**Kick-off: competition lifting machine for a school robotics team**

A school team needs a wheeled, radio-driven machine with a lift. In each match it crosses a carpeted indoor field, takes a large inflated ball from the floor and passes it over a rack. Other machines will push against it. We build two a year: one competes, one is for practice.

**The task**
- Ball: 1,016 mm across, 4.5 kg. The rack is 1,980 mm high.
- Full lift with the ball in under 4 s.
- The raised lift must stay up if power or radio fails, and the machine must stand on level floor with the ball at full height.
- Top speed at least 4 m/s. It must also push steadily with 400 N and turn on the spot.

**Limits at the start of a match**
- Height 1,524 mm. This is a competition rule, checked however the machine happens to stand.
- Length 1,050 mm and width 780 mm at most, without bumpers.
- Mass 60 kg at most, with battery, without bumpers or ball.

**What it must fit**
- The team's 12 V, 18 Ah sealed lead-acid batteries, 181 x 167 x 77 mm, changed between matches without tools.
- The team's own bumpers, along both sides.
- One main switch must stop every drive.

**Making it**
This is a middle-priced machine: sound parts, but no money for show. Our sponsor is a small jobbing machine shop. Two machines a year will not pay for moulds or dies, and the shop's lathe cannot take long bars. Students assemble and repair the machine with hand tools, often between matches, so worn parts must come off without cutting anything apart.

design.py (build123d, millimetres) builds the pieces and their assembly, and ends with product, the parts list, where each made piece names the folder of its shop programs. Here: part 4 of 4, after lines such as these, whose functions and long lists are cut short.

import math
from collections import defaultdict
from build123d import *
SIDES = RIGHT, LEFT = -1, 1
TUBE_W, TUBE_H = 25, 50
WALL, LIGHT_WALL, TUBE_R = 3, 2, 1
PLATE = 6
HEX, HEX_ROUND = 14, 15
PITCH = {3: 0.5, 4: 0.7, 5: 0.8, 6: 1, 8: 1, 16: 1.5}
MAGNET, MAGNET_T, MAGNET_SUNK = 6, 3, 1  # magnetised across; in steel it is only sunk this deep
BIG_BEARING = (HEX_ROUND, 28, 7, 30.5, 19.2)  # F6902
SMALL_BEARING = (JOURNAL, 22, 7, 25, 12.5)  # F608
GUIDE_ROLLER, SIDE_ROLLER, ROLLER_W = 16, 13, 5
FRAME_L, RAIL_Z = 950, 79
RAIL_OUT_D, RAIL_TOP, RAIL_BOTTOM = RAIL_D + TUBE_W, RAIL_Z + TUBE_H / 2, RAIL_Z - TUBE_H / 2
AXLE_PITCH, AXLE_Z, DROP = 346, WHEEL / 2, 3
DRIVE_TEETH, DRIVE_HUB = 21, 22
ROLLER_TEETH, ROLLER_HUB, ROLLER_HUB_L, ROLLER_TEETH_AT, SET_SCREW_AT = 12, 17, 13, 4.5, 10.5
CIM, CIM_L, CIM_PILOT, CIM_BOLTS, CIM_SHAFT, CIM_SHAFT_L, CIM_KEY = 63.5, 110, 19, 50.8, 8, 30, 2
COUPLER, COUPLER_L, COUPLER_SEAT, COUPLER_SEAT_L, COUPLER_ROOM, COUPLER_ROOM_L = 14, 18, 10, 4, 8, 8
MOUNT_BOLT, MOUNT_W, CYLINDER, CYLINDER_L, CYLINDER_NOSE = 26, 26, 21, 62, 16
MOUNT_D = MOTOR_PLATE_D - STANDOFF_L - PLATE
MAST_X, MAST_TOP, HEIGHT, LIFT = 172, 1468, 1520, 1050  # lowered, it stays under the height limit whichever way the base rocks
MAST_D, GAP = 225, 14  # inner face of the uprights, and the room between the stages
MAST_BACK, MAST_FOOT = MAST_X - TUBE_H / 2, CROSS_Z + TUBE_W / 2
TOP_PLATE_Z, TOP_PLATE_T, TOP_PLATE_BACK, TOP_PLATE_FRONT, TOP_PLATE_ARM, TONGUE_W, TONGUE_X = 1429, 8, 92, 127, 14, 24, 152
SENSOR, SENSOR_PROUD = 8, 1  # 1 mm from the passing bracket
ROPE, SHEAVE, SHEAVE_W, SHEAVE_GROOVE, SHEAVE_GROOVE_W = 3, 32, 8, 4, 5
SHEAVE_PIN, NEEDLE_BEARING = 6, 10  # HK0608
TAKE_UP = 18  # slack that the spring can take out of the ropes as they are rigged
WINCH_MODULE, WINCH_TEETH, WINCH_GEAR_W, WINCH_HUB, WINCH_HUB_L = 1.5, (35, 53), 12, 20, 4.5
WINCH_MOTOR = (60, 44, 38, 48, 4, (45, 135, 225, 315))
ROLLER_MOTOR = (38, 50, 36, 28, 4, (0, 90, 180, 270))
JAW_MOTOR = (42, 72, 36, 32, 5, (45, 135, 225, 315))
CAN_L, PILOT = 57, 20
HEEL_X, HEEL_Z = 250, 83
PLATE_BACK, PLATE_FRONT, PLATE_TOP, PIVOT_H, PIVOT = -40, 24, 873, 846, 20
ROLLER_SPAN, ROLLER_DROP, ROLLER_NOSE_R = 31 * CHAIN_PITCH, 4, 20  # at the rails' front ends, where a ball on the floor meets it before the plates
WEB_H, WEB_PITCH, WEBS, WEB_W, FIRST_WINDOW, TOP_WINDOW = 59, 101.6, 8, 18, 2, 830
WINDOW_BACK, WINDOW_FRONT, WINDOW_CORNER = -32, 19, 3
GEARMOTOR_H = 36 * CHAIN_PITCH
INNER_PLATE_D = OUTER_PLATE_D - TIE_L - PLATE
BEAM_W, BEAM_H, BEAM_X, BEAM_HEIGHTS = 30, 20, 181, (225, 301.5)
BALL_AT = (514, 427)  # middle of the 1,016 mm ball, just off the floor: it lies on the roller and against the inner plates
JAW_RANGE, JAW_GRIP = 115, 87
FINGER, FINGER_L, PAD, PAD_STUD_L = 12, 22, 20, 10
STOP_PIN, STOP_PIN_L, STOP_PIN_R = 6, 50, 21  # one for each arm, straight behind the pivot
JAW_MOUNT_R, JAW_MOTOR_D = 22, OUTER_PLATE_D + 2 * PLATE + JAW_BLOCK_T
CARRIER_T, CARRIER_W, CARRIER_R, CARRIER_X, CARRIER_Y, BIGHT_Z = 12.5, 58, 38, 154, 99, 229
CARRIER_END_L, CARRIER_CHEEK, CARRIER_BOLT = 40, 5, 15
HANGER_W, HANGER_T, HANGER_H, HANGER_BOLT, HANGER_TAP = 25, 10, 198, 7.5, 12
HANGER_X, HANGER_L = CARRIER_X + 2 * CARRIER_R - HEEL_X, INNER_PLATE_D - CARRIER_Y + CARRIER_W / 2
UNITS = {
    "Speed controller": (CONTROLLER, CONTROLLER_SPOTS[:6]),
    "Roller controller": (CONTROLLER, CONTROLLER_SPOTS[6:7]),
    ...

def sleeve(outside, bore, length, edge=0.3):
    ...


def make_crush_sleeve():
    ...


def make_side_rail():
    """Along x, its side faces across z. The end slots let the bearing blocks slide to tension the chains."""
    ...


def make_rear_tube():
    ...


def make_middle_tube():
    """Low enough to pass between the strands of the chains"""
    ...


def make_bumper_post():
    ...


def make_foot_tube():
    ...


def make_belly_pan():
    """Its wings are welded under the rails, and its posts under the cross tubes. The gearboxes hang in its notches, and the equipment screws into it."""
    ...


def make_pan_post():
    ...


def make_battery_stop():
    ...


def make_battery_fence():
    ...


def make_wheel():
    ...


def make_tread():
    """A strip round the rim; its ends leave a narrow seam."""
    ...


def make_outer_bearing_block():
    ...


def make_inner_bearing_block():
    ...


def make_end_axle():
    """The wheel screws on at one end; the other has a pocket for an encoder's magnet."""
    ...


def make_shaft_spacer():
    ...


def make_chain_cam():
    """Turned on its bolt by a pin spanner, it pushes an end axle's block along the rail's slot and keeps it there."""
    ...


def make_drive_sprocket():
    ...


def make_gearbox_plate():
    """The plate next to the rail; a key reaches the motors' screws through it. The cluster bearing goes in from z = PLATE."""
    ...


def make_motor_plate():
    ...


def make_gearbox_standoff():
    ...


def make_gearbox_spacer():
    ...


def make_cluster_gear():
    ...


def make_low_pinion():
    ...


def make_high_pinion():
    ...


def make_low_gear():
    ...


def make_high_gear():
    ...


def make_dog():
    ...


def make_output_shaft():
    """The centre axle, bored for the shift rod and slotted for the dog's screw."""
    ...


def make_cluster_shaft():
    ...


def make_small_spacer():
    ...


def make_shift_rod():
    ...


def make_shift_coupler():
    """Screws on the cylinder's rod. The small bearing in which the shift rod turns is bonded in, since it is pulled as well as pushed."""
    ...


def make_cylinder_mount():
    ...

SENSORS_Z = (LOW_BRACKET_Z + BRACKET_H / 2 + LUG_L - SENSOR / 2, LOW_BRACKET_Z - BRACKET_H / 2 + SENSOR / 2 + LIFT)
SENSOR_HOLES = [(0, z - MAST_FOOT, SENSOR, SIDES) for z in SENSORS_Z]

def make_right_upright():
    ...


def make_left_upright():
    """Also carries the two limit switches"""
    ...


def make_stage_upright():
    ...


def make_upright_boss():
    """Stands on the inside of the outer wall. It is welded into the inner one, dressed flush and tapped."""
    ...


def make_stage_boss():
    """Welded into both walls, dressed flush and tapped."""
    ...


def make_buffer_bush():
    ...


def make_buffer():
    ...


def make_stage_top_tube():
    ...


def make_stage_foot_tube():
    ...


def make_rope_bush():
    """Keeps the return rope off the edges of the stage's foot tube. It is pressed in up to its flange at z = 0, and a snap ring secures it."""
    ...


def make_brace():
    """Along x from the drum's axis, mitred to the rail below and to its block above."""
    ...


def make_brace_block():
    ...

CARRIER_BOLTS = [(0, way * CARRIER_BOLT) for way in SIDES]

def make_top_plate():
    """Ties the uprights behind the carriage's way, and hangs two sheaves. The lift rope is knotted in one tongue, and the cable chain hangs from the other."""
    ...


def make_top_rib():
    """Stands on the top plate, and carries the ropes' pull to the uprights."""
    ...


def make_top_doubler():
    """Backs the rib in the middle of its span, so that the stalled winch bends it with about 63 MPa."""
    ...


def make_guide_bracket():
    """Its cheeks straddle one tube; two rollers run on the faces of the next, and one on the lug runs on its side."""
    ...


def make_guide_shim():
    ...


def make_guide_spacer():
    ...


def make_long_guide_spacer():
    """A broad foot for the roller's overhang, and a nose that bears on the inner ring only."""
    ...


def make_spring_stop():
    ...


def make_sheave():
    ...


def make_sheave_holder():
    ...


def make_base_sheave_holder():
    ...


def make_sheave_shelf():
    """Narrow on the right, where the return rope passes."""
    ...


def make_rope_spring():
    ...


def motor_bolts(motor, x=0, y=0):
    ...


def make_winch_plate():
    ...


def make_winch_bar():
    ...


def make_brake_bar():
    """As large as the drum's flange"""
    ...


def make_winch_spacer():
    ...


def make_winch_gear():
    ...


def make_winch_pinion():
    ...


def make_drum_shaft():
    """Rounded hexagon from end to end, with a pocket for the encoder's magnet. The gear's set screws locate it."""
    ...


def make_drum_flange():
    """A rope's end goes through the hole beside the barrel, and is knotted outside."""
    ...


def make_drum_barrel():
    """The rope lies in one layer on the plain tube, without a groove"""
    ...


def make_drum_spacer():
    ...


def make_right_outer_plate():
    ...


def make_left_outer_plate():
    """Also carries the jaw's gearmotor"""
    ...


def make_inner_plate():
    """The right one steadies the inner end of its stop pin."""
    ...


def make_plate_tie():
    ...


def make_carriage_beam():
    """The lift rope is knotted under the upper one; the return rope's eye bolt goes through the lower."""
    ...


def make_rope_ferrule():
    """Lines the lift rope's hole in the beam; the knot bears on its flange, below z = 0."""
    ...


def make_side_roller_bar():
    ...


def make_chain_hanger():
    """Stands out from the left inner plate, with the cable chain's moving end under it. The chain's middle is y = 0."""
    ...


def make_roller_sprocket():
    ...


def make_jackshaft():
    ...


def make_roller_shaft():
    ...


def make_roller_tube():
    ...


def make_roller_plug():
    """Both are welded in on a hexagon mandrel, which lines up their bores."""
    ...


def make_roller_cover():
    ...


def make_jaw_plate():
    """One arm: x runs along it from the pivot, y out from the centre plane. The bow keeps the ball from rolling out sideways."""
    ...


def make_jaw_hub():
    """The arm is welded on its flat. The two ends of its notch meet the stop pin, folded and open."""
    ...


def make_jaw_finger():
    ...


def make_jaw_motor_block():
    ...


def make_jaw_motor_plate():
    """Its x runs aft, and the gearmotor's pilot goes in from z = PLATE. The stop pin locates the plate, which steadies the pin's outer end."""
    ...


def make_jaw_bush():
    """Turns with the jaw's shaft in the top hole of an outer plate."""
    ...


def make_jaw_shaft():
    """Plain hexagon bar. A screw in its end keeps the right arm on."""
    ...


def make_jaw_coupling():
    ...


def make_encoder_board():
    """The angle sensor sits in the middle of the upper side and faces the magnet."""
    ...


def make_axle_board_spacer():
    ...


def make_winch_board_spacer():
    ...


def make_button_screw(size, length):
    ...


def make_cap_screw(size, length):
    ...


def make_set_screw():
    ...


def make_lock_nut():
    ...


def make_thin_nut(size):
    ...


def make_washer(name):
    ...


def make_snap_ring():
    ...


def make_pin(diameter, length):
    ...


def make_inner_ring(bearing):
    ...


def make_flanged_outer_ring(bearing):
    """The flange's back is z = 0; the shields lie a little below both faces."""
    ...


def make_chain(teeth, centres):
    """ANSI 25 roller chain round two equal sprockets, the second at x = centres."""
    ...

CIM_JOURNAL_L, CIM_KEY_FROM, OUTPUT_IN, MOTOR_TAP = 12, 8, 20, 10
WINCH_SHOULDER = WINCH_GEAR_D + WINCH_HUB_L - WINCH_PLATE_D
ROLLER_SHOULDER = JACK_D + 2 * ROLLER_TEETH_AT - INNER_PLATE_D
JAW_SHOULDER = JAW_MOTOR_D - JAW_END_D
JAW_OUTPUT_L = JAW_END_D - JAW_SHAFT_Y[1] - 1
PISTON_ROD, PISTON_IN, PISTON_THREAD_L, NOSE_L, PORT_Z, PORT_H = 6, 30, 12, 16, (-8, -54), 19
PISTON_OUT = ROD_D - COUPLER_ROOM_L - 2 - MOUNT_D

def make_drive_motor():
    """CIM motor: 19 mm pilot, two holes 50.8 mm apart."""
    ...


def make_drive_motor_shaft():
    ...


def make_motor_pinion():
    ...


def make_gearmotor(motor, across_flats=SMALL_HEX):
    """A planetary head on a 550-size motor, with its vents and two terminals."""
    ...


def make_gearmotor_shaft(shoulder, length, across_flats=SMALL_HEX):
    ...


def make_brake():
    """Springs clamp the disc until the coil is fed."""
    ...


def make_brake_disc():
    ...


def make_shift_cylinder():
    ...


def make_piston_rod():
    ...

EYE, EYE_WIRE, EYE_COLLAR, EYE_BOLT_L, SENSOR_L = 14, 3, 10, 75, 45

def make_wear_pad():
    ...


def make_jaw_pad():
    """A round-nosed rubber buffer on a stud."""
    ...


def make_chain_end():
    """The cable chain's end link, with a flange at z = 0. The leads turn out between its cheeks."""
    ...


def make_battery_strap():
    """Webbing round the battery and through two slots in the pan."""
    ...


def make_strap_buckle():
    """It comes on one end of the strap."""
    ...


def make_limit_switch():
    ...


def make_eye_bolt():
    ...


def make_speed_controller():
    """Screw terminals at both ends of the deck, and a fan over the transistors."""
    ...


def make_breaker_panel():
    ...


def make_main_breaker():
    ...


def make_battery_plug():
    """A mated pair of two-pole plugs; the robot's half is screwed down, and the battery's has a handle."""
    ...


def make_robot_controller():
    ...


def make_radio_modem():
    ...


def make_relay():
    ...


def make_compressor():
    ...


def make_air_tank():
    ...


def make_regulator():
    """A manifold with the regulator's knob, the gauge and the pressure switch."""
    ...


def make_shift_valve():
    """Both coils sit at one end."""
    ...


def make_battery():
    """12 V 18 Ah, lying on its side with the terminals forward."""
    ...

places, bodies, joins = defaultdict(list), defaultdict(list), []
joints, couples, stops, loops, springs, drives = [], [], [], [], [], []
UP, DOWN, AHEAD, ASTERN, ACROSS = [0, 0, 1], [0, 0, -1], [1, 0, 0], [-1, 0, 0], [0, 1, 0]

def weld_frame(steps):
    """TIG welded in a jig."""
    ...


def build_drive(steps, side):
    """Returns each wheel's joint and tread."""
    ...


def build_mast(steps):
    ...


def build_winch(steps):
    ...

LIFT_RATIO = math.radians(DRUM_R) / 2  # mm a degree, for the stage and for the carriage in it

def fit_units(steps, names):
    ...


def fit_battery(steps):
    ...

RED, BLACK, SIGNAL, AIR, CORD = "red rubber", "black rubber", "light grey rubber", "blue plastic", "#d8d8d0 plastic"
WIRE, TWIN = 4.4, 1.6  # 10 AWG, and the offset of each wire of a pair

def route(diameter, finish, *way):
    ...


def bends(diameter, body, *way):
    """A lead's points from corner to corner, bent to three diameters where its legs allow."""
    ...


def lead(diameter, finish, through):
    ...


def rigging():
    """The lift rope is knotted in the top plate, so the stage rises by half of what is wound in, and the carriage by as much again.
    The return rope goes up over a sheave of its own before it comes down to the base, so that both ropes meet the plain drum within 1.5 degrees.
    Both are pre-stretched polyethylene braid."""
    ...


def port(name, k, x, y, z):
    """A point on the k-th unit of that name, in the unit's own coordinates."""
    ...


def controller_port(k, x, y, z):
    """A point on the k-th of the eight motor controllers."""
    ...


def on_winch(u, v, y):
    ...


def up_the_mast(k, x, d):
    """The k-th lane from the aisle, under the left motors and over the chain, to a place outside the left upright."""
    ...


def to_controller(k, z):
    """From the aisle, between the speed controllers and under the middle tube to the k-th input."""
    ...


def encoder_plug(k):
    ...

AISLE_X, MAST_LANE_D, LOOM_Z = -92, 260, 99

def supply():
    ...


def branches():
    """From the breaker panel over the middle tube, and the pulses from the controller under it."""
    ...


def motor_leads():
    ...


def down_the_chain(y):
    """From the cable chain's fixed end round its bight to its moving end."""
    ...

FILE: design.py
def carriage_leads():
    """Three pairs and the jaw encoder's lead, side by side in the cable chain."""
    leads = [lead(CARRIER_T, "black plastic", down_the_chain(CARRIER_Y + way * (CARRIER_W - CARRIER_T) / 2)) for way in SIDES]
    entry, out, moving_x = TOP_PLATE_Z - MOTOR_TAP - 4, HEEL_Z + HANGER_H - HANGER_T / 2 - MOTOR_TAP - 4, HEEL_X + HANGER_X
    roller_end, jaw_end = INNER_PLATE_D - ROLLER_MOTOR[1] - CAN_L - 6, JAW_MOTOR_D + JAW_MOTOR[1] + CAN_L + 3
    for k in range(7):
        diameter, finish = (5, SIGNAL) if k == 6 else (WIRE, (RED, BLACK)[k % 2])
        y, x, d, behind, way = CARRIER_Y + 4.6 * (k - 3), MAST_BACK + 7 + 5 * (k % 3), MAST_LANE_D - 3 + 5 * (k // 3), 92 + 5 * k, SIDES[k % 2]
        if k == 6:
            start = [*to_controller(6, 66)[::-1], (AISLE_X - 10, 110, 66)]
        else:
            terminal = controller_port(6 + k // 4, 25, 23 * way, 31 + 2 * (k // 2 % 2))
            start = [terminal, (AISLE_X - 8 + 3 * k, terminal.Y, 88)] if terminal.Y > 160 else [terminal]
        climb = bends(diameter, "frame", *start, *up_the_mast(k, x, d), (x, d, entry), (behind, d, entry), (behind, y, entry), (CARRIER_X, y, entry), (CARRIER_X, y, TOP_PLATE_Z - CARRIER_END_L))
        if k < 4:
            side, z = SIDES[k // 2], HEEL_Z + GEARMOTOR_H + 13 * way
            drop = HEEL_X + 10 + 5 * k
            tail = [(drop, y, out), (drop, side * (6 + 2.5 * way), out), (HEEL_X, side * (2 + 2.5 * way), z), (HEEL_X, side * roller_end, z)]
        else:
            leg_d, strip, window = INNER_PLATE_D + PLATE + 3 + 4.7 * (k - 4), HEEL_X + (PLATE_BACK + WINDOW_BACK) / 2, HEEL_Z + TOP_WINDOW - 14 - 6 * (k - 4)
            end = (HEEL_X, JAW_MOTOR_D + 30, HEEL_Z + PIVOT_H - JAW_MOTOR[0] / 2) if k == 6 else (HEEL_X + 13 * way, jaw_end, HEEL_Z + PIVOT_H)
            tail = [(strip - 16, y, out), (strip - 16, leg_d, out), (strip - 16, leg_d, out + 34), (strip, leg_d, out + 74), (strip, leg_d, window - 74), (HEEL_X - 16, leg_d, window - 34),
                    (HEEL_X - 16, leg_d, window), (HEEL_X - 16, 205, window), (end[0], end[1], window), end]
        rest = bends(diameter, "carriage", (moving_x, y, out + MOTOR_TAP + 4 - CARRIER_END_L), (moving_x, y, out), *tail)
        leads.append(lead(diameter, finish, climb + down_the_chain(y)[1:-1] + rest))
    return leads


def sensor_leads():
    leads = []
    tail, aside = MAST_D - SENSOR_PROUD + SENSOR_L, MAST_X + 14
    downs = (up_the_mast(7, MAST_X, MAST_LANE_D)[::-1], [(MAST_X, MAST_LANE_D, 300), (aside, MAST_LANE_D, 260), *up_the_mast(8, aside, MAST_LANE_D)[::-1]])
    for k, (z, down) in enumerate(zip(SENSORS_Z, downs)):
        way = [(MAST_X, tail, z), (MAST_X, tail + 16, z), (MAST_X, tail + 16, z - 24), (MAST_X, MAST_LANE_D, z - 56), *down]
        leads.append(route(3.5, SIGNAL, *way, (AISLE_X - 10, 120, 70), *to_controller(2 + k, 70)))
    start = port("Regulator", 0, 21, 7, 34)
    leads.append(route(3, SIGNAL, start, (80, start.Y, start.Z), (76, 36, 60), (AISLE_X - 10, 31, 60), *to_controller(4, 60)))
    start, out = encoder_plug(2)
    leads.append(route(3, SIGNAL, start, out, on_winch(-20, 20, -268), on_winch(-262, 16, -268), (AISLE_X - 10, -238, 100), (AISLE_X - 10, -200, 76), *to_controller(5, 76)))
    for k, side in enumerate(SIDES):
        start, out = encoder_plug(k)
        end = port("Robot controller", 0, 63, 12 + 4 * k, 20)
        leads.append(route(3, SIGNAL, start, out, (out.X + 26, side * 230, 102), (-240, side * 232, 82), (-239, end.Y, end.Z), end))
    return leads


def air_lines():
    head, inlet = port("Compressor", 0, 54, 0, 64.5), port("Regulator", 0, -22, 15, 14)
    lines = [
        route(6, AIR, head, (74, 0, head.Z), (78, inlet.Y, inlet.Z), inlet),
        route(6, AIR, port("Air tank", 0, 90, 0, 26), (112, -22, 80), (112, -6, 70), port("Regulator", 0, -30, 0, 16)),
        route(6, AIR, port("Regulator", 0, 30, 0, 15), port("Shift valve", 0, -30, 0, 15)),
    ]
    for side in SIDES:
        for k, z in enumerate(PORT_Z):
            start, end, lane = Vector(PORT_H, side * (MOUNT_D + z), AXLE_Z), port("Shift valve", 0, -14 + 12 * k + 3 * side, 12, 16), 79 + 4.5 * k
            lines.append(route(4, AIR, start, (lane - 6 * (side + 1), start.Y, AXLE_Z + 4), (lane - 6 * (side + 1), end.Y, end.Z + 6), end))
    return lines


# ---- The list of pieces

ALUMINIUM, HARD_ALUMINIUM, SHEET = "aluminium 6061-T6", "aluminium 7075-T6", "aluminium 5052-H32"
SHAFT_STEEL, GEAR_STEEL, ACETAL = "alloy steel 42CrMo4", "case-hardening steel 16MnCr5", "acetal (POM)"
WHITE, GREY, BARE, BLACKENED = "white paint", "#686862 paint", "aluminium", "blackened steel"
F6902, F608 = "flanged ball bearing F6902-2Z 15 x 28 x 7", "flanged ball bearing F608-2Z 8 x 22 x 7"
CIM_MOTOR = "CIM motor 12 V 337 W, 5300 rpm, 2.4 N m at stall"
AIR_CYLINDER = "double-acting air cylinder, 19 mm bore, 13 mm stroke"
WINCH_GEARMOTOR = "planetary gear motor 12 V 185 W, 23:1, 678 rpm"
ROLLER_GEARMOTOR = "planetary gear motor 12 V 185 W, 26:1, 600 rpm"
JAW_GEARMOTOR = "planetary gear motor 12 V 185 W, 256:1, 61 rpm, with absolute encoder on its output"
WINCH_BRAKE = "spring-applied brake 12 V 18 W, 7 N m, 84 x 17"
CAM_STRAP = "cam buckle strap, polyester webbing 25 x 1.5, 650 long"


def made(folder, material, finish, **more):
    return {"folder": folder, "material": material, "finish": finish, **more}


def bought(name, finish, material, grams, **more):
    return {"bought": name, "finish": finish, "material": material, "grams": grams, **more}


def tapped(size, spots, face=0, depth=MOTOR_TAP):
    return [{"male": False, "d": size, "pitch": PITCH[size], "from": [x, y, face], "to": [x, y, face - depth]} for x, y in spots]


def outside_thread(size, start, end):
    return [{"male": True, "d": size, "pitch": PITCH[size], "from": [0, 0, start], "to": [0, 0, end]}]


SENSOR_THREADS = [{"male": False, "d": SENSOR, "pitch": PITCH[SENSOR], "from": [x, side * TUBE_W / 2, z], "to": [x, side * (TUBE_W / 2 - WALL), z]}
                  for x, z, _, _ in SENSOR_HOLES for side in SIDES]


def placed(name, piece):
    return [Part(piece.wrapped.Moved(place.wrapped)) for place in places[name]]


if __name__ == "__main__":
    order = []
    weld_frame(order)
    fit_units(order, ["Relay"])
    wheels = [wheel for side in SIDES for wheel in build_drive(order, side)]
    fit_units(order, [name for name in UNITS if name != "Relay"])
    fit_battery(order)
    build_mast(order)
    build_winch(order)

    assembly = Compound(children=[
        *placed("Side rail", make_side_rail()),  # Side rail
        *placed("Rear tube", make_rear_tube()),  # Rear tube
        *placed("Middle tube", make_middle_tube()),  # Middle tube
        *placed("Foot tube", make_foot_tube()),  # Foot tube
        *placed("Bumper post", make_bumper_post()),  # Bumper post
        *placed("Belly pan", make_belly_pan()),  # Belly pan
        *placed("Pan post", make_pan_post()),  # Pan post
        *placed("Battery stop", make_battery_stop()),  # Battery stop
        *placed("Battery fence", make_battery_fence()),  # Battery fence
        *placed("Crush sleeve", make_crush_sleeve()),  # Crush sleeve
        *placed("Wheel", make_wheel()),  # Wheel
        *placed("Tread", make_tread()),  # Tread
        *placed("Outer bearing block", make_outer_bearing_block()),  # Outer bearing block
        *placed("Inner bearing block", make_inner_bearing_block()),  # Inner bearing block
        *placed("End axle", make_end_axle()),  # End axle
        *placed("Shaft spacer", make_shaft_spacer()),  # Shaft spacer
        *placed("Chain cam", make_chain_cam()),  # Chain cam
        *placed("Drive sprocket", make_drive_sprocket()),  # Drive sprocket
        *placed("Gearbox plate", make_gearbox_plate()),  # Gearbox plate
        *placed("Motor plate", make_motor_plate()),  # Motor plate
        *placed("Gearbox standoff", make_gearbox_standoff()),  # Gearbox standoff
        *placed("Gearbox spacer", make_gearbox_spacer()),  # Gearbox spacer
        *placed("Cluster gear", make_cluster_gear()),  # Cluster gear
        *placed("Low pinion", make_low_pinion()),  # Low pinion
        *placed("High pinion", make_high_pinion()),  # High pinion
        *placed("Low gear", make_low_gear()),  # Low gear
        *placed("High gear", make_high_gear()),  # High gear
        *placed("Dog", make_dog()),  # Dog
        *placed("Output shaft", make_output_shaft()),  # Output shaft
        *placed("Cluster shaft", make_cluster_shaft()),  # Cluster shaft
        *placed("Small spacer", make_small_spacer()),  # Small spacer
        *placed("Shift rod", make_shift_rod()),  # Shift rod
        *placed("Shift coupler", make_shift_coupler()),  # Shift coupler
        *placed("Cylinder mount", make_cylinder_mount()),  # Cylinder mount
        *placed("Right upright", make_right_upright()),  # Right upright
        *placed("Left upright", make_left_upright()),  # Left upright
        *placed("Brace", make_brace()),  # Brace
        *placed("Brace block", make_brace_block()),  # Brace block
        *placed("Top plate", make_top_plate()),  # Top plate
        *placed("Top rib", make_top_rib()),  # Top rib
        *placed("Top doubler", make_top_doubler()),  # Top doubler
        *placed("Upright boss", make_upright_boss()),  # Upright boss
        *placed("Stage boss", make_stage_boss()),  # Stage boss
        *placed("Buffer bush", make_buffer_bush()),  # Buffer bush
        *placed("Buffer", make_buffer()),  # Buffer
        *placed("Stage upright", make_stage_upright()),  # Stage upright
        *placed("Stage top tube", make_stage_top_tube()),  # Stage top tube
        *placed("Stage foot tube", make_stage_foot_tube()),  # Stage foot tube
        *placed("Sheave shelf", make_sheave_shelf()),  # Sheave shelf
        *placed("Guide bracket", make_guide_bracket()),  # Guide bracket
        *placed("Guide shim", make_guide_shim()),  # Guide shim
        *placed("Guide spacer", make_guide_spacer()),  # Guide spacer
        *placed("Long guide spacer", make_long_guide_spacer()),  # Long guide spacer
        *placed("Sheave", make_sheave()),  # Sheave
        *placed("Rope bush", make_rope_bush()),  # Rope bush
        *placed("Spring stop", make_spring_stop()),  # Spring stop
        *placed("Rope ferrule", make_rope_ferrule()),  # Rope ferrule
        *placed("Sheave holder", make_sheave_holder()),  # Sheave holder
        *placed("Base sheave holder", make_base_sheave_holder()),  # Base sheave holder
        *placed("Rope spring", make_rope_spring()),  # Rope spring
        *placed("Winch plate", make_winch_plate()),  # Winch plate
        *placed("Winch bar", make_winch_bar()),  # Winch bar
        *placed("Brake bar", make_brake_bar()),  # Brake bar
        *placed("Winch spacer", make_winch_spacer()),  # Winch spacer
        *placed("Winch gear", make_winch_gear()),  # Winch gear
        *placed("Winch pinion", make_winch_pinion()),  # Winch pinion
        *placed("Drum shaft", make_drum_shaft()),  # Drum shaft
        *placed("Drum flange", make_drum_flange()),  # Drum flange
        *placed("Drum barrel", make_drum_barrel()),  # Drum barrel
        *placed("Drum spacer", make_drum_spacer()),  # Drum spacer
        *placed("Right outer plate", make_right_outer_plate()),  # Right outer plate
        *placed("Left outer plate", make_left_outer_plate()),  # Left outer plate
        *placed("Inner plate", make_inner_plate()),  # Inner plate
        *placed("Plate tie", make_plate_tie()),  # Plate tie
        *placed("Carriage beam", make_carriage_beam()),  # Carriage beam
        *placed("Side roller bar", make_side_roller_bar()),  # Side roller bar
        *placed("Chain hanger", make_chain_hanger()),  # Chain hanger
        *placed("Roller sprocket", make_roller_sprocket()),  # Roller sprocket
        *placed("Jackshaft", make_jackshaft()),  # Jackshaft
        *placed("Roller shaft", make_roller_shaft()),  # Roller shaft
        *placed("Roller tube", make_roller_tube()),  # Roller tube
        *placed("Roller plug", make_roller_plug()),  # Roller plug
        *placed("Roller cover", make_roller_cover()),  # Roller cover
        *placed("Jaw plate", make_jaw_plate()),  # Jaw plate
        *placed("Jaw hub", make_jaw_hub()),  # Jaw hub
        *placed("Jaw finger", make_jaw_finger()),  # Jaw finger
        *placed("Jaw motor block", make_jaw_motor_block()),  # Jaw motor block
        *placed("Jaw motor plate", make_jaw_motor_plate()),  # Jaw motor plate
        *placed("Jaw bush", make_jaw_bush()),  # Jaw bush
        *placed("Jaw coupling", make_jaw_coupling()),  # Jaw coupling
        *placed("Jaw shaft", make_jaw_shaft()),  # Jaw shaft
        *placed("Encoder board", make_encoder_board()),  # Encoder board
        *placed("Axle board spacer", make_axle_board_spacer()),  # Axle board spacer
        *placed("Winch board spacer", make_winch_board_spacer()),  # Winch board spacer
        *placed("F6902 inner ring", make_inner_ring(BIG_BEARING)),  # F6902 inner ring
        *placed("F6902 outer ring", make_flanged_outer_ring(BIG_BEARING)),  # F6902 outer ring
        *placed("F608 inner ring", make_inner_ring(SMALL_BEARING)),  # F608 inner ring
        *placed("F608 outer ring", make_flanged_outer_ring(SMALL_BEARING)),  # F608 outer ring
        *placed("623 inner ring", sleeve(5.2, 3, COUPLER_SEAT_L, edge=0)),  # 623 inner ring
        *placed("623 outer ring", sleeve(COUPLER_SEAT, 5.4, COUPLER_SEAT_L)),  # 623 outer ring
        *placed("Guide roller", sleeve(GUIDE_ROLLER, 5, ROLLER_W)),  # Guide roller
        *placed("Side roller", sleeve(SIDE_ROLLER, 4, ROLLER_W)),  # Side roller
        *placed("Drive chain", make_chain(DRIVE_TEETH, math.hypot(AXLE_PITCH, DROP))),  # Drive chain
        *placed("Leg chain", make_chain(ROLLER_TEETH, GEARMOTOR_H)),  # Leg chain
        *placed("Foot chain", make_chain(ROLLER_TEETH, ROLLER_SPAN)),  # Foot chain
        *placed("Drive motor", make_drive_motor()),  # Drive motor
        *placed("Drive motor shaft", make_drive_motor_shaft()),  # Drive motor shaft
        *placed("Motor pinion", make_motor_pinion()),  # Motor pinion
        *placed("Shift cylinder", make_shift_cylinder()),  # Shift cylinder
        *placed("Piston rod", make_piston_rod()),  # Piston rod
        *placed("Winch gearmotor", make_gearmotor(WINCH_MOTOR)),  # Winch gearmotor
        *placed("Winch gearmotor shaft", make_gearmotor_shaft(WINCH_SHOULDER, WINCH_GEAR_W - 0.3)),  # Winch gearmotor shaft
        *placed("Roller gearmotor", make_gearmotor(ROLLER_MOTOR)),  # Roller gearmotor
        *placed("Roller gearmotor shaft", make_gearmotor_shaft(ROLLER_SHOULDER, ROLLER_HUB_L)),  # Roller gearmotor shaft
        *placed("Jaw gearmotor", make_gearmotor(JAW_MOTOR, HEX)),  # Jaw gearmotor
        *placed("Jaw gearmotor shaft", make_gearmotor_shaft(JAW_SHOULDER, JAW_OUTPUT_L, HEX)),  # Jaw gearmotor shaft
        *placed("Brake", make_brake()),  # Brake
        *placed("Brake disc", make_brake_disc()),  # Brake disc
        *placed("Needle bearing", sleeve(NEEDLE_BEARING, SHEAVE_PIN + 0.04, SHEAVE_W)),  # Needle bearing
        *placed("Wear pad", make_wear_pad()),  # Wear pad
        *placed("Jaw pad", make_jaw_pad()),  # Jaw pad
        *placed("Cable chain end", make_chain_end()),  # Cable chain end
        *placed("Battery strap", make_battery_strap()),  # Battery strap
        *placed("Strap buckle", make_strap_buckle()),  # Strap buckle
        *placed("Limit switch", make_limit_switch()),  # Limit switch
        *placed("Jam nut", make_thin_nut(PISTON_ROD)),  # Jam nut
        *placed("Nose nut", make_thin_nut(CYLINDER_NOSE)),  # Nose nut
        *placed("Switch nut", make_thin_nut(SENSOR)),  # Switch nut
        *placed("Eye bolt", make_eye_bolt()),  # Eye bolt
        *placed("Speed controller", make_speed_controller()),  # Speed controller
        *placed("Roller controller", make_speed_controller()),  # Roller controller
        *placed("Jaw controller", make_speed_controller()),  # Jaw controller
        *placed("Breaker panel", make_breaker_panel()),  # Breaker panel
        *placed("Main breaker", make_main_breaker()),  # Main breaker
        *placed("Battery plug", make_battery_plug()),  # Battery plug
        *placed("Robot controller", make_robot_controller()),  # Robot controller
        *placed("Radio modem", make_radio_modem()),  # Radio modem
        *placed("Relay", make_relay()),  # Relay
        *placed("Compressor", make_compressor()),  # Compressor
        *placed("Air tank", make_air_tank()),  # Air tank
        *placed("Regulator", make_regulator()),  # Regulator
        *placed("Shift valve", make_shift_valve()),  # Shift valve
        *placed("Battery", make_battery()),  # Battery
        *placed("Magnet", make_pin(MAGNET, MAGNET_T)),  # Magnet
        *placed("Sheave pin", make_pin(SHEAVE_PIN, 24)),  # Sheave pin
        *placed("Stop pin", make_pin(STOP_PIN, STOP_PIN_L)),  # Stop pin
        *placed("Snap ring", make_snap_ring()),  # Snap ring
        *placed("Lock nut M5", make_lock_nut()),  # Lock nut M5
        *placed("Washer M4", make_washer("Washer M4")),  # Washer M4
        *placed("Washer M5", make_washer("Washer M5")),  # Washer M5
        *placed("Wide washer M4", make_washer("Wide washer M4")),  # Wide washer M4
        *placed("Wide washer M5", make_washer("Wide washer M5")),  # Wide washer M5
        *placed("Wide washer M6", make_washer("Wide washer M6")),  # Wide washer M6
        *placed("Set screw M3x4", make_set_screw()),  # Set screw M3x4
        *placed("Button screw M3x10", make_button_screw(3, 10)),  # Button screw M3x10
        *placed("Button screw M4x8", make_button_screw(4, 8)),  # Button screw M4x8
        *placed("Button screw M4x10", make_button_screw(4, 10)),  # Button screw M4x10
        *placed("Button screw M4x12", make_button_screw(4, 12)),  # Button screw M4x12
        *placed("Button screw M4x16", make_button_screw(4, 16)),  # Button screw M4x16
        *placed("Button screw M4x20", make_button_screw(4, 20)),  # Button screw M4x20
        *placed("Button screw M5x12", make_button_screw(5, 12)),  # Button screw M5x12
        *placed("Button screw M5x16", make_button_screw(5, 16)),  # Button screw M5x16
        *placed("Button screw M5x20", make_button_screw(5, 20)),  # Button screw M5x20
        *placed("Button screw M5x35", make_button_screw(5, 35)),  # Button screw M5x35
        *placed("Button screw M5x40", make_button_screw(5, 40)),  # Button screw M5x40
        *placed("Button screw M6x16", make_button_screw(6, 16)),  # Button screw M6x16
        *placed("Cap screw M3x16", make_cap_screw(3, 16)),  # Cap screw M3x16
        *placed("Cap screw M3x25", make_cap_screw(3, 25)),  # Cap screw M3x25
        *placed("Cap screw M3x35", make_cap_screw(3, 35)),  # Cap screw M3x35
        *placed("Cap screw M5x60", make_cap_screw(5, 60)),  # Cap screw M5x60
        *placed("Cap screw M5x70", make_cap_screw(5, 70)),  # Cap screw M5x70
        *placed("Cap screw M5x90", make_cap_screw(5, 90)),  # Cap screw M5x90
    ])

    product = {
        "name": "Six-wheel competition robot with mast lift",
        "yearly": 2,  # one to compete and one to practise with
        "pieces": {
            "Side rail": made("side_rail", ALUMINIUM, "black paint"),
            "Rear tube": made("rear_tube", ALUMINIUM, WHITE),
            "Middle tube": made("middle_tube", ALUMINIUM, WHITE),
            "Foot tube": made("foot_tube", ALUMINIUM, WHITE),
            "Bumper post": made("bumper_post", ALUMINIUM, WHITE),
            "Belly pan": made("belly_pan", SHEET, WHITE),
            "Pan post": made("pan_post", ALUMINIUM, WHITE),
            "Battery stop": made("battery_stop", ALUMINIUM, BARE),
            "Battery fence": made("battery_fence", ALUMINIUM, WHITE),
            "Crush sleeve": made("crush_sleeve", ALUMINIUM, BARE),
            "Wheel": made("wheel", ALUMINIUM, WHITE),
            "Tread": made("tread", "rubber NBR", "#e8e6df rubber"),
            "Outer bearing block": made("outer_bearing_block", ALUMINIUM, BARE),
            "Inner bearing block": made("inner_bearing_block", ALUMINIUM, BARE),
            "End axle": made("end_axle", HARD_ALUMINIUM, BARE),
            "Shaft spacer": made("shaft_spacer", ALUMINIUM, BARE),
            "Chain cam": made("chain_cam", ALUMINIUM, BARE),
            "Drive sprocket": made("drive_sprocket", HARD_ALUMINIUM, BARE),
            "Gearbox plate": made("gearbox_plate", ALUMINIUM, GREY),
            "Motor plate": made("motor_plate", ALUMINIUM, GREY),
            "Gearbox standoff": made("gearbox_standoff", ALUMINIUM, BARE),
            "Gearbox spacer": made("gearbox_spacer", ALUMINIUM, BARE),
            "Cluster gear": made("cluster_gear", GEAR_STEEL, BLACKENED),
            "Low pinion": made("low_pinion", GEAR_STEEL, BLACKENED),
            "High pinion": made("high_pinion", GEAR_STEEL, BLACKENED),
            "Low gear": made("low_gear", GEAR_STEEL, BLACKENED),
            "High gear": made("high_gear", GEAR_STEEL, BLACKENED),
            "Dog": made("dog", GEAR_STEEL, BLACKENED),
            "Output shaft": made("output_shaft", SHAFT_STEEL, BLACKENED),
            "Cluster shaft": made("cluster_shaft", SHAFT_STEEL, BLACKENED),
            "Small spacer": made("small_spacer", ALUMINIUM, BARE),
            "Shift rod": made("shift_rod", "stainless steel 303", "stainless steel"),
            "Shift coupler": made("shift_coupler", ALUMINIUM, BARE),
            "Cylinder mount": made("cylinder_mount", ALUMINIUM, BARE),
            "Right upright": made("right_upright", ALUMINIUM, WHITE),
            "Left upright": made("left_upright", ALUMINIUM, WHITE, threads=SENSOR_THREADS),
            "Brace": made("brace", ALUMINIUM, WHITE),
            "Brace block": made("brace_block", ALUMINIUM, WHITE),
            "Top plate": made("top_plate", ALUMINIUM, WHITE),
            "Top rib": made("top_rib", ALUMINIUM, WHITE),
            "Top doubler": made("top_doubler", ALUMINIUM, WHITE),
            "Upright boss": made("upright_boss", ALUMINIUM, WHITE),
            "Stage boss": made("stage_boss", ALUMINIUM, WHITE),
            "Buffer bush": made("buffer_bush", ALUMINIUM, BARE),
            "Buffer": made("buffer", "rubber NR", "black rubber"),
            "Stage upright": made("stage_upright", ALUMINIUM, WHITE),
            "Stage top tube": made("stage_top_tube", ALUMINIUM, WHITE),
            "Stage foot tube": made("stage_foot_tube", ALUMINIUM, WHITE),
            "Sheave shelf": made("sheave_shelf", ALUMINIUM, WHITE),
            "Guide bracket": made("guide_bracket", ALUMINIUM, WHITE),
            "Guide shim": made("guide_shim", SHEET, BARE),
            "Guide spacer": made("guide_spacer", ALUMINIUM, BARE),
            "Long guide spacer": made("long_guide_spacer", ALUMINIUM, BARE),
            "Sheave": made("sheave", ALUMINIUM, BARE),
            "Rope bush": made("rope_bush", ACETAL, "white plastic"),
            "Spring stop": made("spring_stop", ALUMINIUM, BARE),
            "Rope ferrule": made("rope_ferrule", ALUMINIUM, BARE),
            "Sheave holder": made("sheave_holder", ALUMINIUM, "black anodised"),
            "Base sheave holder": made("base_sheave_holder", ALUMINIUM, "black anodised"),
            "Rope spring": made("rope_spring", "spring steel", "steel"),
            "Winch plate": made("winch_plate", ALUMINIUM, WHITE),
            "Winch bar": made("winch_bar", ALUMINIUM, BARE),
            "Brake bar": made("brake_bar", ALUMINIUM, BARE),
            "Winch spacer": made("winch_spacer", ALUMINIUM, BARE),
            "Winch gear": made("winch_gear", HARD_ALUMINIUM, BARE),
            "Winch pinion": made("winch_pinion", HARD_ALUMINIUM, BARE),
            "Drum shaft": made("drum_shaft", SHAFT_STEEL, BLACKENED),
            "Drum flange": made("drum_flange", ALUMINIUM, WHITE),
            "Drum barrel": made("drum_barrel", ALUMINIUM, BARE),
            "Drum spacer": made("drum_spacer", ALUMINIUM, BARE),
            "Right outer plate": made("right_outer_plate", ALUMINIUM, WHITE),
            "Left outer plate": made("left_outer_plate", ALUMINIUM, WHITE),
            "Inner plate": made("inner_plate", ALUMINIUM, WHITE),
            "Plate tie": made("plate_tie", ALUMINIUM, BARE),
            "Carriage beam": made("carriage_beam", ALUMINIUM, WHITE),
            "Side roller bar": made("side_roller_bar", ALUMINIUM, BARE),
            "Chain hanger": made("chain_hanger", ALUMINIUM, BARE),
            "Roller sprocket": made("roller_sprocket", HARD_ALUMINIUM, BARE),
            "Jackshaft": made("jackshaft", SHAFT_STEEL, BLACKENED),
            "Roller shaft": made("roller_shaft", SHAFT_STEEL, BLACKENED),
            "Roller tube": made("roller_tube", ALUMINIUM, BARE),
            "Roller plug": made("roller_plug", ALUMINIUM, BARE),
            "Roller cover": made("roller_cover", "rubber NR", "black rubber"),
            "Jaw plate": made("jaw_plate", ALUMINIUM, WHITE),
            "Jaw hub": made("jaw_hub", ALUMINIUM, WHITE),
            "Jaw finger": made("jaw_finger", ALUMINIUM, BARE),
            "Jaw motor block": made("jaw_motor_block", ALUMINIUM, BARE),
            "Jaw motor plate": made("jaw_motor_plate", ALUMINIUM, BARE),
            "Jaw bush": made("jaw_bush", ACETAL, "white plastic"),
            "Jaw coupling": made("jaw_coupling", SHAFT_STEEL, BLACKENED),
            "Jaw shaft": made("jaw_shaft", HARD_ALUMINIUM, BARE),
            "Encoder board": made("encoder_board", "FR4", "green"),
            "Axle board spacer": made("axle_board_spacer", ALUMINIUM, BARE),
            "Winch board spacer": made("winch_board_spacer", ALUMINIUM, BARE),
            "F6902 inner ring": bought(F6902, "steel", "steel", 5),
            "F6902 outer ring": bought(F6902, "steel", "steel", 13),
            "F608 inner ring": bought(F608, "steel", "steel", 4),
            "F608 outer ring": bought(F608, "steel", "steel", 9),
            "623 inner ring": {"bought": "BEARING 623"},
            "623 outer ring": {"bought": "BEARING 623"},
            "Guide roller": {"bought": "BEARING 625", "finish": "blackened steel"},
            "Side roller": {"bought": "BEARING 624", "finish": "blackened steel"},
            "Drive chain": bought("roller chain ANSI 25H, 130 links", "blackened steel", "steel", 135),
            "Leg chain": bought("roller chain ANSI 25, 84 links", "blackened steel", "steel", 72),
            "Foot chain": bought("roller chain ANSI 25, 74 links", "blackened steel", "steel", 64),
            "Drive motor": bought(CIM_MOTOR, "black paint", "steel", 1255, threads=tapped(5, [(0, way * CIM_BOLTS / 2) for way in SIDES])),
            "Drive motor shaft": bought(CIM_MOTOR, "steel", "steel", 16),
            "Motor pinion": bought("CIM pinion, 11 teeth, module 1.25, 8 mm keyed bore", "blackened steel", "steel", 11),
            "Shift cylinder": bought(AIR_CYLINDER, "stainless steel", "stainless steel", 85, threads=outside_thread(CYLINDER_NOSE, 0, NOSE_L)),
            "Piston rod": bought(AIR_CYLINDER, "stainless steel", "stainless steel", 20, threads=outside_thread(PISTON_ROD, PISTON_OUT, PISTON_OUT - PISTON_THREAD_L)),
            "Winch gearmotor": bought(WINCH_GEARMOTOR, "aluminium", "steel", 590, threads=tapped(4, motor_bolts(WINCH_MOTOR))),
            "Winch gearmotor shaft": bought(WINCH_GEARMOTOR, "steel", "steel", 38, threads=tapped(4, [(0, 0)], WINCH_SHOULDER + WINCH_GEAR_W - 0.3, MOTOR_TAP + 2)),
            "Roller gearmotor": bought(ROLLER_GEARMOTOR, "aluminium", "steel", 420, threads=tapped(4, motor_bolts(ROLLER_MOTOR))),
            "Roller gearmotor shaft": bought(ROLLER_GEARMOTOR, "steel", "steel", 42),
            "Jaw gearmotor": bought(JAW_GEARMOTOR, "aluminium", "steel", 680, threads=tapped(5, motor_bolts(JAW_MOTOR))),
            "Jaw gearmotor shaft": bought(JAW_GEARMOTOR, "steel", "steel", 105),
            "Brake": bought(WINCH_BRAKE, "blackened steel", "steel", 440),
            "Brake disc": bought(WINCH_BRAKE, "steel", "steel", 60),
            "Needle bearing": bought("needle roller bearing HK0608 6 x 10 x 8", "steel", "steel", 2.1),
            "Wear pad": bought("nylon chain wear pad 24 x 14 x 2", "white plastic", "PA6", 0.8),
            "Jaw pad": bought("round-nosed rubber buffer 20 x 20, M5 stud", "black rubber", "rubber", 9, threads=outside_thread(5, -PAD_STUD_L, 0)),
            "Cable chain end": bought("flanged end link of a cable chain 12.5 x 58, R38, with M4 inserts", "black plastic", "PA6", 16, threads=tapped(4, CARRIER_BOLTS)),
            "Battery strap": bought(CAM_STRAP, "black fabric", "webbing", 20, flexible=True),
            "Strap buckle": bought(CAM_STRAP, "zinc", "zinc", 40),
            "Limit switch": bought("inductive limit switch M8 x 1, 5 V 10 mA, flush, 2 mm range on all metals", "nickel", "brass", 14, threads=outside_thread(SENSOR, 0, SENSOR_L)),
            "Jam nut": {"bought": "ISO4035 M6"},
            "Nose nut": {"bought": "ISO4035 M16x1.5"},
            "Switch nut": {"bought": "ISO4035 M8x1"},
            "Eye bolt": bought("eye bolt M5 x 75", "zinc steel", "steel", 15, threads=outside_thread(5, -EYE_BOLT_L, -BEAM_H - TAKE_UP)),
            "Speed controller": bought("speed controller Victor 884, 12 V 40 A, with fan", "black plastic", "ABS", 115),
            "Roller controller": bought("speed controller Victor 885, 12 V 120 A, with fan", "black plastic", "ABS", 125),
            "Jaw controller": bought("speed controller 12 V 40 A, with fan and a current limit set to 16.5 A", "black plastic", "ABS", 125),
            "Breaker panel": bought("breaker panel 12 V: 5 x 40 A, 3 x 30 A, 3 x 20 A, with ground bus", "dark grey plastic", "PBT", 650),
            "Main breaker": bought("main breaker and stop switch 12 V 120 A", "black plastic", "PBT", 110),
            "Battery plug": bought("two-pole battery plug SB50, mated pair with handle", "red plastic", "PC", 100),
            "Robot controller": bought("robot controller 12 V 6 W, 16 PWM outputs, with backup cell", "black plastic", "ABS", 480),
            "Radio modem": bought("radio modem 900 MHz, 12 V 2 W", "dark grey plastic", "ABS", 130),
            "Relay": bought("relay module Spike, 12 V 20 A", "blue plastic", "ABS", 55),
            "Compressor": bought("air compressor 12 V 120 W, 8.3 bar, with relief valve", "dark grey paint", "steel", 1900),
            "Air tank": bought("air tank 0.26 l, 8.3 bar, with foot", "stainless steel", "stainless steel", 340),
            "Regulator": bought("air regulator 4.1 bar with gauge, pressure switch and vent valve", "brass", "brass", 420),
            "Shift valve": bought("solenoid valve 5/2 with two coils, stays put without current, 12 V 1 W", "light grey plastic", "aluminium", 130),
            "Battery": bought("sealed lead-acid battery 12 V 18 Ah", "dark grey plastic", "ABS", 5900),
            "Magnet": {"bought": "MAGNET 6x3"},
            "Sheave pin": bought("hardened dowel pin ISO 8734 6 x 24", "steel", "hardened steel", 5.3),
            "Stop pin": bought("hardened dowel pin ISO 8734 6 x 50", "steel", "hardened steel", 11.1),
            "Snap ring": bought("snap ring DIN 471 14 x 1", "blackened steel", "spring steel", 0.5, flexible=True),
            "Lock nut M5": {"bought": "ISO7040 M5"},
            "Washer M4": {"bought": "ISO7089 M4"},
            "Washer M5": {"bought": "ISO7089 M5"},
            "Wide washer M4": bought("washer ISO 7093 M4", "zinc steel", "steel", 0.8),
            "Wide washer M5": bought("washer ISO 7093 M5", "zinc steel", "steel", 1.5),
            "Wide washer M6": bought("washer ISO 7093 M6", "zinc steel", "steel", 2.8),
            "Set screw M3x4": {"bought": "ISO4026 M3x4"},
            "Button screw M3x10": {"bought": "ISO7380 M3x10"},
            "Button screw M4x8": {"bought": "ISO7380 M4x8"},
            "Button screw M4x10": {"bought": "ISO7380 M4x10"},
            "Button screw M4x12": {"bought": "ISO7380 M4x12"},
            "Button screw M4x16": {"bought": "ISO7380 M4x16"},
            "Button screw M4x20": {"bought": "ISO7380 M4x20"},
            "Button screw M5x12": {"bought": "ISO7380 M5x12"},
            "Button screw M5x16": {"bought": "ISO7380 M5x16"},
            "Button screw M5x20": {"bought": "ISO7380 M5x20"},
            "Button screw M5x35": {"bought": "ISO7380 M5x35"},
            "Button screw M5x40": {"bought": "ISO7380 M5x40"},
            "Button screw M6x16": {"bought": "ISO7380 M6x16"},
            "Cap screw M3x16": {"bought": "ISO4762 M3x16"},
            "Cap screw M3x25": {"bought": "ISO4762 M3x25"},
            "Cap screw M3x35": {"bought": "ISO4762 M3x35"},
            "Cap screw M5x60": {"bought": "ISO4762 M5x60"},
            "Cap screw M5x70": {"bought": "ISO4762 M5x70"},
            "Cap screw M5x90": {"bought": "ISO4762 M5x90"},
        },
        "bodies": dict(bodies),
        "joins": joins,
        "joints": joints,
        "stops": stops,
        "loops": loops,
        "couples": couples,
        "springs": springs,
        "drives": drives,
        "rolls": {"along": AHEAD, "wheels": wheels},
        "tools": [{"on": "Inner plate-1", "at": [HEEL_X + BALL_AT[0], 0, HEEL_Z + BALL_AT[1]], "payload_kg": 4.5}],

        # Supply: one 12 V rail. Battery (18 Ah) > plug > 120 A main breaker, which is the stop switch and cuts every drive > breaker panel; 6 AWG.
        #   Every motor has a 10 AWG pair of its own. The three pairs for the carriage climb the left upright, and run down the cable chain.
        #   40 A branches: speed controllers 1, 2 > right drive motors; 3, 4 > left drive motors;
        #     roller controller (120 A) > both roller motors, which face apart and are wired in opposite senses.
        #   30 A branches: speed controllers 5, 6 > winch motors, up the left brace; jaw controller (limited to 16.5 A) > jaw motor.
        #   20 A branches: robot controller (and through it the radio); relay 1, first output > compressor,
        #     second output > winch brake; relay 2 > both coils of the shift valve. The brake is fed only while the winch runs: at rest, without radio or without power its springs hold the lift.
        # Signals: 5 V, 1 A from the robot controller. Eight pulse leads to the motors' controllers and two to the relays;
        #   inputs from the two axle encoders, the winch encoder, the jaw's encoder (through the cable chain), the pressure switch,
        #   and the two 5 V limit switches, from which on the winch only creeps to the buffers.
        #   While the lower switch does not see the stage, the drive is held to 1 m/s and 0.1 g. Its speed controllers are set to coast.
        #   Each motor's controller feeds its own fan. The robot controller stops all pulses when the radio is lost. Gears and chains run open.
        # Air: compressor > manifold and tank (8.3 bar) > regulator (4.1 bar) > shift valve > both ends of both cylinders.
        "cables": rigging() + supply() + branches() + motor_leads() + carriage_leads() + sensor_leads() + air_lines(),
        "order": order,
        "show": [
            {"move": {"roll": 400, "jaw": JAW_RANGE}, "seconds": 1.5},
            {"move": {"roller": 720, "jaw": JAW_GRIP}, "seconds": 1},
            {"move": {"winch": round(LIFT / LIFT_RATIO)}, "seconds": 2},
            {"move": {"roller": 0, "jaw": JAW_RANGE}, "seconds": 0.7},
            {"move": {"winch": 0, "jaw": 0, "roll": 0}, "seconds": 2},
        ],
        "spec": {"size": [FRAME_L, 2 * (RAIL_OUT_D + TUBE_H), HEIGHT], "grams": 54000, "volts": 12},
    }
